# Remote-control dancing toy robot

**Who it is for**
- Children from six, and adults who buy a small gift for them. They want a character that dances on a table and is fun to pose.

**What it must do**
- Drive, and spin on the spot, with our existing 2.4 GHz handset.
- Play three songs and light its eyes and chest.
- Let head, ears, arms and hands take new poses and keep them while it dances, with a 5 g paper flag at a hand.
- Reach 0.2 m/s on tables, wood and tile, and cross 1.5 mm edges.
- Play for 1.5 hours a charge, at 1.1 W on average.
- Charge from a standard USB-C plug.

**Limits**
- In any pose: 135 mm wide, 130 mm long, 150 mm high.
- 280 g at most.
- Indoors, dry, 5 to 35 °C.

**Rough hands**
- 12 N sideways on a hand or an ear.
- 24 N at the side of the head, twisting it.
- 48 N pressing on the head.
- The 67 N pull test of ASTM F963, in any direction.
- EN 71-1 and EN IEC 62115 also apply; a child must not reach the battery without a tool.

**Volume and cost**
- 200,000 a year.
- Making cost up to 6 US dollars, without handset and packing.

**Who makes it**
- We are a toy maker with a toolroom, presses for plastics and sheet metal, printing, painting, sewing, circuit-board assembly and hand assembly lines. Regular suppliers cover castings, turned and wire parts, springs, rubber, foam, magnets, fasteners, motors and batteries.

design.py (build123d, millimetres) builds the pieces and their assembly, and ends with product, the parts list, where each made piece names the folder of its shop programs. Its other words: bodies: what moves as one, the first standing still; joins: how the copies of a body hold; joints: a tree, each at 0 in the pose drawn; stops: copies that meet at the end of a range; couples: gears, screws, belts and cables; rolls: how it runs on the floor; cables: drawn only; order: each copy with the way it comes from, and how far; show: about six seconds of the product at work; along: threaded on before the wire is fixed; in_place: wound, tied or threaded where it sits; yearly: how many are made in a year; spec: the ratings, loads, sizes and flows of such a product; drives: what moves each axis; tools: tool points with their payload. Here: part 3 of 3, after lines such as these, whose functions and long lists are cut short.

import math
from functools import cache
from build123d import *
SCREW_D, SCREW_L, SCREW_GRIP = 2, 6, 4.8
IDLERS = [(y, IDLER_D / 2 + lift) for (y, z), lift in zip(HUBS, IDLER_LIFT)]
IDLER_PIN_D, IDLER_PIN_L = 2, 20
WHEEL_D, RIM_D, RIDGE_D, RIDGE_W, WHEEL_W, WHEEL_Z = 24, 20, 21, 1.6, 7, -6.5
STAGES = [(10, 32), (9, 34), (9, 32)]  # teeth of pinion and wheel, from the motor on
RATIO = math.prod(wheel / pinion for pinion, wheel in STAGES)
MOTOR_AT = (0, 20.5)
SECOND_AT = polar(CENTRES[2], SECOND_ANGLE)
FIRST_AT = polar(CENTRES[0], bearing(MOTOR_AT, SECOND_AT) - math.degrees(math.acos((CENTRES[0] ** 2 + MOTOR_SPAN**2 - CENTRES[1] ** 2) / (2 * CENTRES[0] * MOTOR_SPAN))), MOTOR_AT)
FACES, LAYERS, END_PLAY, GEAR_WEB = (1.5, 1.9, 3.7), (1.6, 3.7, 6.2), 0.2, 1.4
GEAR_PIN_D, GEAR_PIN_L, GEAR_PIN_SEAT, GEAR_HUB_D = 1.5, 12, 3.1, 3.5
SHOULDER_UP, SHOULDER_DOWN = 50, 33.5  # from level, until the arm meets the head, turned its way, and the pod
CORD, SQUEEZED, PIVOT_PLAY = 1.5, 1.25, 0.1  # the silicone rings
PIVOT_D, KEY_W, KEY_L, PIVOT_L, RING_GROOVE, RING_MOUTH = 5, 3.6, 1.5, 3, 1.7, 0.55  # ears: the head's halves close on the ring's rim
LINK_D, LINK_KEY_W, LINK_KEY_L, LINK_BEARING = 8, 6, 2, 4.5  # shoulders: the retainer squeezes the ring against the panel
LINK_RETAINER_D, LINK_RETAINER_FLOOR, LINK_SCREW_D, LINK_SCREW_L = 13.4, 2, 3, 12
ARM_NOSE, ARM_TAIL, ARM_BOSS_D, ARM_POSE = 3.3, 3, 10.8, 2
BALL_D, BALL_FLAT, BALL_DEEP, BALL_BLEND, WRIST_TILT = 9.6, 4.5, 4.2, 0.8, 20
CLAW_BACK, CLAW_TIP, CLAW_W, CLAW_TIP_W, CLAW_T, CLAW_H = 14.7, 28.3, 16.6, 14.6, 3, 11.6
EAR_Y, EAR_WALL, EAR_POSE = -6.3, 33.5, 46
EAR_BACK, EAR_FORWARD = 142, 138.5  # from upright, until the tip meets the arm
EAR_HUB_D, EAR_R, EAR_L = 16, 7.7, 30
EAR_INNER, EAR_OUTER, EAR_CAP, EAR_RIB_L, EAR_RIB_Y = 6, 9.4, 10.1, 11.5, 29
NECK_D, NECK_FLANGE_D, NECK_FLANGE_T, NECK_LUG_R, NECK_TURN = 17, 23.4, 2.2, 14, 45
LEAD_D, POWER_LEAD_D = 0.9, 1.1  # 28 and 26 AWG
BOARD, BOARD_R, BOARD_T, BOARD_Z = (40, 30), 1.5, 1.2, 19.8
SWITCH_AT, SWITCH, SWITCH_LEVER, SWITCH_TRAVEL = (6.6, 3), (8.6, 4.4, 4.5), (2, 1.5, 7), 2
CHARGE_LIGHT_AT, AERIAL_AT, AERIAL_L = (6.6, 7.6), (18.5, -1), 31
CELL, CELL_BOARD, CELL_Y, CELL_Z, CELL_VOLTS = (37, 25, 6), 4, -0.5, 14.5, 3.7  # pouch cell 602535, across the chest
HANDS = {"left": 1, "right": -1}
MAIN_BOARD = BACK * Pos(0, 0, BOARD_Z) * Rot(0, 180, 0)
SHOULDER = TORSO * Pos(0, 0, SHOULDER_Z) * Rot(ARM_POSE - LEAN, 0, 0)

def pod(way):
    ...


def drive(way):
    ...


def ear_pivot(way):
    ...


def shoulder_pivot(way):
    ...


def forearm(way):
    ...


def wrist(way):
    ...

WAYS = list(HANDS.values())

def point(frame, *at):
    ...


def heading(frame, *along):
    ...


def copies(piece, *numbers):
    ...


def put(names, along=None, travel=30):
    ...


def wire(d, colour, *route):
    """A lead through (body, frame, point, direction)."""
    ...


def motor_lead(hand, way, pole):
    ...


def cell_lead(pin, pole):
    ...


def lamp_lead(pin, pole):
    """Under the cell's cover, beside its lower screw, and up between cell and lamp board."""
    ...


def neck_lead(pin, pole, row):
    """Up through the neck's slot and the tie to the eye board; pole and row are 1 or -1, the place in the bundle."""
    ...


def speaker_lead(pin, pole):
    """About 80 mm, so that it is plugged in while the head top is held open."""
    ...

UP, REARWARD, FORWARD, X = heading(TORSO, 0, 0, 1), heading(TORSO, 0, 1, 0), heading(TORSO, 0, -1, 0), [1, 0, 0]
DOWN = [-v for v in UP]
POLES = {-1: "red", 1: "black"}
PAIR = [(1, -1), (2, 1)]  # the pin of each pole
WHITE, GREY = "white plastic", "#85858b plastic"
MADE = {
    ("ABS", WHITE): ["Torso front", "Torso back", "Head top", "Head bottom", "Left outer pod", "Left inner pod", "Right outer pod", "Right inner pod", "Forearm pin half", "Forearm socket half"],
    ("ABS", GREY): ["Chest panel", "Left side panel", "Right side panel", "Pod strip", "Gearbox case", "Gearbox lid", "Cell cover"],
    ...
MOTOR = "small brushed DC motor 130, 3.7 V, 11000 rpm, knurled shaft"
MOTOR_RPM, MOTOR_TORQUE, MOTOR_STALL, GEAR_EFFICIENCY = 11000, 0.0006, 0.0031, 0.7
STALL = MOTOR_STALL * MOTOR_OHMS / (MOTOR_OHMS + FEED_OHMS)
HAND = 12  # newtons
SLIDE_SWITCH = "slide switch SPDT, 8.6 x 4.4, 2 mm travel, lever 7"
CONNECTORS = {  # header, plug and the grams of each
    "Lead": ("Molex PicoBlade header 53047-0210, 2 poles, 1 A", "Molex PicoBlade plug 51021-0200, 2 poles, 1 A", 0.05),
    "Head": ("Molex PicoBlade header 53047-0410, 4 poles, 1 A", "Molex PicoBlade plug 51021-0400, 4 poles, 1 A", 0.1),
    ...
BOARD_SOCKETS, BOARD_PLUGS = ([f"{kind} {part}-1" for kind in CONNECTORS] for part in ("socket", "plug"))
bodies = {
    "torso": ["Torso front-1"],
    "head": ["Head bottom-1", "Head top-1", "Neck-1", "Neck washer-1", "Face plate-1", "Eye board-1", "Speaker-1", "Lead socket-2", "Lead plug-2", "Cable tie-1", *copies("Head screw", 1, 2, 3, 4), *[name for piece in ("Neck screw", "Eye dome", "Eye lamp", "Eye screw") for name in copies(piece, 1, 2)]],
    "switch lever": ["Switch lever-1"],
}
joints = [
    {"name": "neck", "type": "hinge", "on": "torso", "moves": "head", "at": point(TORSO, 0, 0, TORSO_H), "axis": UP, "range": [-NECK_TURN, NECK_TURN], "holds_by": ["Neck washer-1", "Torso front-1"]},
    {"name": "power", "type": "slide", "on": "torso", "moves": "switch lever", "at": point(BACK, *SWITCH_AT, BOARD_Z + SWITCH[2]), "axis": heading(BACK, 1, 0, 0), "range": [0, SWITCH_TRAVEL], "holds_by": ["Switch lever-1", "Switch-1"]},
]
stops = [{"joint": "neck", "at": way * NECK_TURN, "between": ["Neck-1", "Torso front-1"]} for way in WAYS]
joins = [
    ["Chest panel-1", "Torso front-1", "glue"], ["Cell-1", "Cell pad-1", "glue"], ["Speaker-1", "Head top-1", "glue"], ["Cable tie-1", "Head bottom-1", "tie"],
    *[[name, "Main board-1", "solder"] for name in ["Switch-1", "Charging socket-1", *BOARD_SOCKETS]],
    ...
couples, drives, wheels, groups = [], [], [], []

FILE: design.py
for n, (hand, way) in enumerate(HANDS.items(), 1):
    one = lambda piece: f"{piece}-{n}"
    two = lambda piece: copies(piece, 2 * n - 1, 2 * n)
    ear_parts, shoulder_parts = ([one(piece) for piece in pieces] for pieces in (("Pivot ring", "Retainer", "Pivot screw"), ("Shoulder ring", "Shoulder retainer", "Shoulder screw")))
    panel, inner, outer = (f"{hand.title()} {piece}-1" for piece in ("side panel", "inner pod", "outer pod"))
    out, back_in = [way, 0, 0], [-way, 0, 0]
    train = {"rotor": MOTOR_AT, "first gear": FIRST_AT, "second gear": SECOND_AT, "wheel": (0, 0)}
    bodies |= {
        f"{hand} ear": [one("Ear"), *ear_parts],
        f"{hand} arm": [one("Forearm pin half"), one("Forearm socket half"), one("Shoulder link"), one("Wrist ring"), *shoulder_parts],
        f"{hand} claw": [one("Claw")],
        f"{hand} rotor": [one("Motor shaft"), one("Motor pinion")],
        f"{hand} first gear": [one("First gear")],
        f"{hand} second gear": [one("Second gear")],
        f"{hand} wheel": [one("Drive wheel"), one("Tyre"), one("Drive axle"), one("Output gear")],
    }
    joints += [
        {"name": f"{hand} ear", "type": "hinge", "on": "head", "moves": f"{hand} ear", "at": point(ear_pivot(way), 0, 0, 0), "axis": X, "range": [EAR_POSE - EAR_BACK, EAR_POSE + EAR_FORWARD], "holds_by": [one("Pivot ring"), "Head bottom-1"]},
        {"name": f"{hand} shoulder", "type": "hinge", "on": "torso", "moves": f"{hand} arm", "at": point(shoulder_pivot(way), 0, 0, 0), "axis": X, "range": [-SHOULDER_UP - ARM_POSE, SHOULDER_DOWN - ARM_POSE], "after": {"neck": way * NECK_TURN}, "holds_by": [one("Shoulder ring"), panel]},  # with the head straight, the claw meets it 27 degrees up
        {"name": f"{hand} wrist", "type": "ball", "on": f"{hand} arm", "moves": f"{hand} claw", "at": point(wrist(way), 0, 0, 0), "axis": heading(SHOULDER, 0, -1, 0), "range": {"tilt": [-WRIST_TILT, WRIST_TILT], "lean": [-WRIST_TILT, WRIST_TILT], "turn": [-180, 180]}, "holds_by": [one("Wrist ring"), one("Claw")]},  # it turns without end
        *[{"name": f"{hand} {name}", "type": "hinge", "on": "torso", "moves": f"{hand} {name}", "at": point(drive(way), *at, WHEEL_Z if name == "wheel" else LAYERS[1]), "axis": X} for name, at in train.items()],
    ]
    wheels.append([f"{hand} wheel", one("Tyre")])
    for end, at, name in zip(("front", "rear"), IDLERS, two("Idler")):
        bodies[f"{hand} {end} idler"] = [name]
        joints.append({"name": f"{hand} {end} idler", "type": "hinge", "on": "torso", "moves": f"{hand} {end} idler", "at": point(pod(way), *at, 0), "axis": X})
    wheels.append([f"{hand} front idler", two("Idler")[0]])  # the rear one is clear of a level floor
    arm_top = one("Forearm pin half" if way > 0 else "Forearm socket half")
    stops += [{"joint": f"{hand} ear", "at": EAR_POSE + end, "between": [one("Ear"), arm_top]} for end in (-EAR_BACK, EAR_FORWARD)]
    stops += [{"joint": f"{hand} shoulder", "at": end - ARM_POSE, "between": pair} for end, pair in ((-SHOULDER_UP, [arm_top, "Head bottom-1"]), (SHOULDER_DOWN, [one("Claw"), one("Pod strip")]))]
    shafts, gears = list(train), ["Motor pinion", "First gear", "Second gear", "Output gear"]
    couples += [{"follows": f"{hand} {shafts[k]}", "drive": f"{hand} {shafts[k + 1]}", "ratio": -STAGES[k][1] / STAGES[k][0], "between": [one(gears[k]), one(gears[k + 1])]} for k in (2, 1, 0)]
    drives.append({"joint": f"{hand} wheel", "by": [one("Motor"), one("Motor shaft")], "rated": round(MOTOR_TORQUE * RATIO * GEAR_EFFICIENCY, 3), "peak": round(STALL * RATIO * GEAR_EFFICIENCY, 3), "speed": round(6 * MOTOR_RPM * (1 - MOTOR_TORQUE / STALL) / RATIO), "brake": False})
    joins += [
        [one("Motor pinion"), one("Motor shaft"), "press"], [one("Output gear"), one("Drive axle"), "press"], [one("Drive wheel"), one("Drive axle"), "press"],
        [one("Motor"), one("Gearbox case"), "press"], *[[pin, one("Gearbox case"), "press"] for pin in two("Gear pin")],
        [one("Tyre"), one("Drive wheel"), "press"],  # stretched over the rim's ridge
        [one("Motor capacitor"), one("Motor"), "solder"], [one("Forearm pin half"), one("Forearm socket half"), "glue"],
    ]
    groups += [
        {"group": f"{hand} output", "steps": [put(one("Drive axle")), put(one("Output gear"), out, 12)]},
        {"group": f"{hand} wheel", "steps": [put(one("Drive wheel")), put(one("Tyre"), back_in, 10)]},
        {"group": f"{hand} gearbox", "steps": [  # teeth, pins and axle bores are greased before the lid goes on; the grease isn't listed
            put(one("Gearbox case")), put(two("Gear pin"), out, 15), put([one("Motor"), one("Motor shaft")], back_in, 20), put(one("Motor pinion"), out, 15), put(one("First gear"), out, 15), put(one("Second gear"), out, 15),
            put(f"@{hand} output", out, 25), put(one("Gearbox lid"), out, 10), put(two("Gearbox screw"), out, 10), put(f"@{hand} wheel", back_in, 35)]},
        {"group": f"{hand} pod", "steps": [
            put(inner), put(f"@{hand} gearbox", out, 45), put(two("Drive screw"), out, 25), put(two("Idler pin"), out, 20), put(two("Idler"), out, 20), put(one("Pod strip"), out, 25),
            put(outer, out, 25), put(two("Pod screw"), back_in, 25), put(one("Motor capacitor"), back_in, 10)]},
        {"group": f"{hand} arm", "steps": [
            put(one("Forearm socket half")), *[put(one(piece), heading(forearm(way), 0, 0, 1), 15) for piece in ("Wrist ring", "Claw", "Shoulder link", "Forearm pin half")]]},
        {"group": f"{hand} side", "steps": [
            put(panel), put(f"@{hand} arm", out, 15), *[put(name, back_in, 12) for name in shoulder_parts], put(f"@{hand} pod", out, 25), put(two("Mount screw"), back_in, 15)]},
        {"group": f"{hand} ear", "steps": [put(one("Ear")), *[put(name, back_in, 12) for name in ear_parts]]},
    ]

product = {
    "name": "Remote-control dancing toy robot",
    "yearly": 200000,
    "pieces": {
        **{name: {"folder": name.lower().replace(" ", "_"), "material": material, "finish": finish} for (material, finish), names in MADE.items() for name in names},
        **{f"{use} screw": {"bought": f"TAPPING {SCREW_D}x{SCREW_L}"} for use in ("Torso", "Board", "Lamp", "Cover", "Pod", "Mount", "Gearbox", "Drive", "Neck", "Head", "Eye", "Pivot")},
        "Shoulder screw": {"bought": f"TAPPING {LINK_SCREW_D}x{LINK_SCREW_L}"},
        "Gear pin": {"bought": f"ISO2338 {GEAR_PIN_D}x{GEAR_PIN_L}"},
        "Idler pin": {"bought": f"ISO2338 {IDLER_PIN_D}x{IDLER_PIN_L}"},
        **{f"{use} ring": {"bought": f"O-ring {d} x {CORD}, silicone rubber of 50 Shore A", "material": "silicone", "finish": "black rubber", "grams": grams} for use, d, grams in (("Pivot", PIVOT_D, 0.04), ("Wrist", PIVOT_D, 0.04), ("Shoulder", LINK_D, 0.06))},
        "Motor": {"bought": MOTOR, "material": "steel", "finish": "zinc steel", "grams": 16.6},
        "Motor shaft": {"bought": MOTOR, "material": "steel", "finish": "steel", "grams": 0.27},
        "Motor capacitor": {"bought": "axial ceramic capacitor 100 nF 50 V", "material": "ceramic", "finish": "yellow", "grams": 0.1},
        "Cell": {"bought": "rechargeable lithium polymer pouch cell 602535, 3.7 V, 0.5 Ah, 8 C, with protection board and thermistor", "material": "cell in aluminium foil", "finish": "aluminium", "grams": 10.5},
        "Speaker": {"bought": "Mylar toy speaker, 28 mm, 8 ohm, 0.5 W", "material": "zinc steel", "finish": "zinc steel", "grams": 5.5},
        "Eye lamp": {"bought": "blue LED 5 mm, 3 V 20 mA", "material": "epoxy", "finish": "clear", "grams": 0.3},
        "Chest lamp": {"bought": "white LED 3528, 3 V 20 mA", "material": "epoxy", "finish": "clear", "grams": 0.03},
        "Switch": {"bought": SLIDE_SWITCH, "material": "zinc steel", "finish": "zinc steel", "grams": 0.37},
        "Switch lever": {"bought": SLIDE_SWITCH, "material": "pom", "finish": "black plastic", "grams": 0.04},
        "Charging socket": {"bought": "USB-C receptacle, upright, 16 contacts, 5 V 3 A", "material": "stainless steel", "finish": "steel", "grams": 0.5},
        "Cable tie": {"bought": "cable tie 2.5 x 80, cut off", "material": "PA66", "finish": WHITE, "grams": 0.1},
        **{f"{kind} socket": {"bought": socket, "material": "PA66 with brass pins", "finish": WHITE, "grams": grams} for kind, (socket, plug, grams) in CONNECTORS.items()},
        **{f"{kind} plug": {"bought": plug, "material": "PA66 with bronze contacts", "finish": WHITE, "grams": grams} for kind, (socket, plug, grams) in CONNECTORS.items()},
    },
    "bodies": bodies,
    "joins": joins,
    "joints": joints,
    "stops": stops,
    "couples": couples,
    "drives": drives,
    "rolls": {"along": [0, -1, 0], "wheels": wheels},
    "tools": [{"on": f"Claw-{n}", "at": point(wrist(way), 0, 5 - CLAW_TIP, 0), "payload_kg": 0.005} for n, way in enumerate(WAYS, 1)],
    # One rail: the cell, 3.7 V, about 0.32 A in play and 1.9 A at most with both motors stalled; the USB-C socket charges it from 5 V at 0.29 A.
    # The cell's own protection board cuts it off when full, flat, shorted or hot; a resettable fuse of 1.1 A follows on the main board.
    # The slide switch turns on a transistor that feeds everything but the charger, so it also stops the drives.
    # Each motor, 0.3 A running and 0.9 A stalled: an H-bridge of 1.8 A, a resettable fuse of its own (holds 0.35 A, trips within seconds from 0.75 A) and a pair of leads to its end in the torso. No brakes, encoders or sensors.
    # Eyes and chest bar, 20 mA each: one transistor, a pair through the neck and a pair to the lamp board.
    # Speaker, 0.5 W: the sound chip, a second pair through the neck, and a plug on the eye board. The aerial is a quarter-wave wire that ends free.
    # Hot-melt tacks relieve the solder joints at motors, speaker and lamp boards; they aren't drawn
    "cables": [
        *[wire(POWER_LEAD_D, colour, *motor_lead(hand, way, pole)) for hand, way in HANDS.items() for pole, colour in POLES.items()],
        *[wire(POWER_LEAD_D, POLES[pole], *cell_lead(pin, pole)) for pin, pole in PAIR],
        *[wire(LEAD_D, colour, *lamp_lead(*pin)) for colour, pin in zip(("orange", "brown"), PAIR)],
        *[wire(LEAD_D, colour, *neck_lead(*pin)) for colour, pin in zip(("yellow", "blue", "white", "green"), ((1, -1, -1), (2, 1, -1), (3, -1, 1), (4, 1, 1)))],
        *[wire(LEAD_D, colour, *speaker_lead(*pin)) for colour, pin in zip(("white", "green"), PAIR)],
        wire(LEAD_D, "grey", *[("torso", MAIN_BOARD, (*AERIAL_AT, BOARD_T + z), (0, 0, 1)) for z in (0, AERIAL_L)]),
    ],
    "order": [
        *groups,
        {"group": "eye board", "steps": [put("Eye board-1"), put(copies("Eye lamp", 1, 2), FORWARD, 8), put("Lead socket-2", REARWARD, 8)]},
        {"group": "lamp board", "steps": [put("Lamp board-1"), put(copies("Chest lamp", 1, 2), FORWARD, 5)]},
        {"group": "cell", "steps": [put("Cell cover-1"), put("Cell-1", FORWARD, 10), put("Cell pad-1", FORWARD, 5)]},
        {"group": "face", "steps": [put("Face plate-1"), put(copies("Eye dome", 1, 2), REARWARD, 20), put("@eye board", REARWARD, 20), put(copies("Eye screw", 1, 2), REARWARD, 10)]},
        {"group": "head top", "steps": [put("Head top-1"), put("Speaker-1", DOWN, 25)]},
        {"group": "head", "steps": [
            put("Neck-1"), put("Neck washer-1", UP, 15), put("Head bottom-1", UP, 15), put(copies("Neck screw", 1, 2), UP, 30), put("@face", UP, 40), put("Cable tie-1") | {"in_place": "tied"},
            put("@left ear", UP, 25), put("@right ear", UP, 25), put("Lead plug-2", REARWARD, 8), put("@head top", UP, 45), put(copies("Head screw", 1, 2, 3, 4), DOWN, 40)]},
        {"group": "main board", "steps": [put("Main board-1"), put(BOARD_SOCKETS, FORWARD, 8), put("Charging socket-1", REARWARD, 8), put(["Switch-1", "Switch lever-1"], REARWARD, 8)]},
        {"group": "back", "steps": [put("Torso back-1"), put("@main board", FORWARD, 45), put(copies("Board screw", 1, 2), FORWARD, 40), put(BOARD_PLUGS, FORWARD, 40)]},  # the plugs come on their leads and go in last, as the back is closed
        put("Torso front-1"), put("Chest lens-1", FORWARD, 10), put("Chest panel-1", FORWARD, 15),
        put("@lamp board", REARWARD, 35), put(copies("Lamp screw", 1, 2), REARWARD, 35), put("@cell", REARWARD, 30), put(copies("Cover screw", 1, 2), REARWARD, 30),
        put("@left side", REARWARD, 60), put("@right side", REARWARD, 60), put("@head", REARWARD, 45), put("@back", REARWARD, 70), put(copies("Torso screw", 1, 2, 3, 4), REARWARD, 55),
    ],
    "show": [
        {"move": {"power": SWITCH_TRAVEL}, "seconds": 0.3},
        {"light": True, "seconds": 0.4},
        {"move": {"roll": 70, "neck": 35, "left shoulder": -20, "right shoulder": 25}, "seconds": 1.4},
        {"move": {"roll": 0, "neck": -35, "left shoulder": 25, "right shoulder": -20, "left ear": 70, "right ear": 70}, "seconds": 1.6},
        {"move": {"roll": 40, "neck": 0, "left shoulder": 0, "right shoulder": 0, "left wrist.turn": 90, "right wrist.turn": -90, "left wrist.tilt": 15, "right wrist.tilt": -15, "left ear": 0, "right ear": 100}, "seconds": 1.3},
        {"move": {"roll": 0, "left wrist.turn": 0, "right wrist.turn": 0, "left wrist.tilt": 0, "right wrist.tilt": 0, "right ear": 0}, "seconds": 1},
    ],
    "spec": {
        "size": [120, 92, 124],
        "grams": 250,
        "volts": CELL_VOLTS, "watts": 1.1, "run_hours": 1.5,
        "loads": [  # a child's hand: sideways on claw and ear, twisting the head against its stop, and leaning on the head
            {"on": "Claw-1", "newtons": HAND, "way": X, "at": point(wrist(1), 0, 5 - CLAW_TIP, 0)},
            {"on": "Ear-1", "newtons": HAND, "way": X, "at": point(ear_pivot(1), 0, EAR_L, EAR_INNER)},
            {"joint": "neck", "newtons": 2 * HAND},
            {"on": "Head top-1", "newtons": 4 * HAND, "way": DOWN},
        ],
    },
}
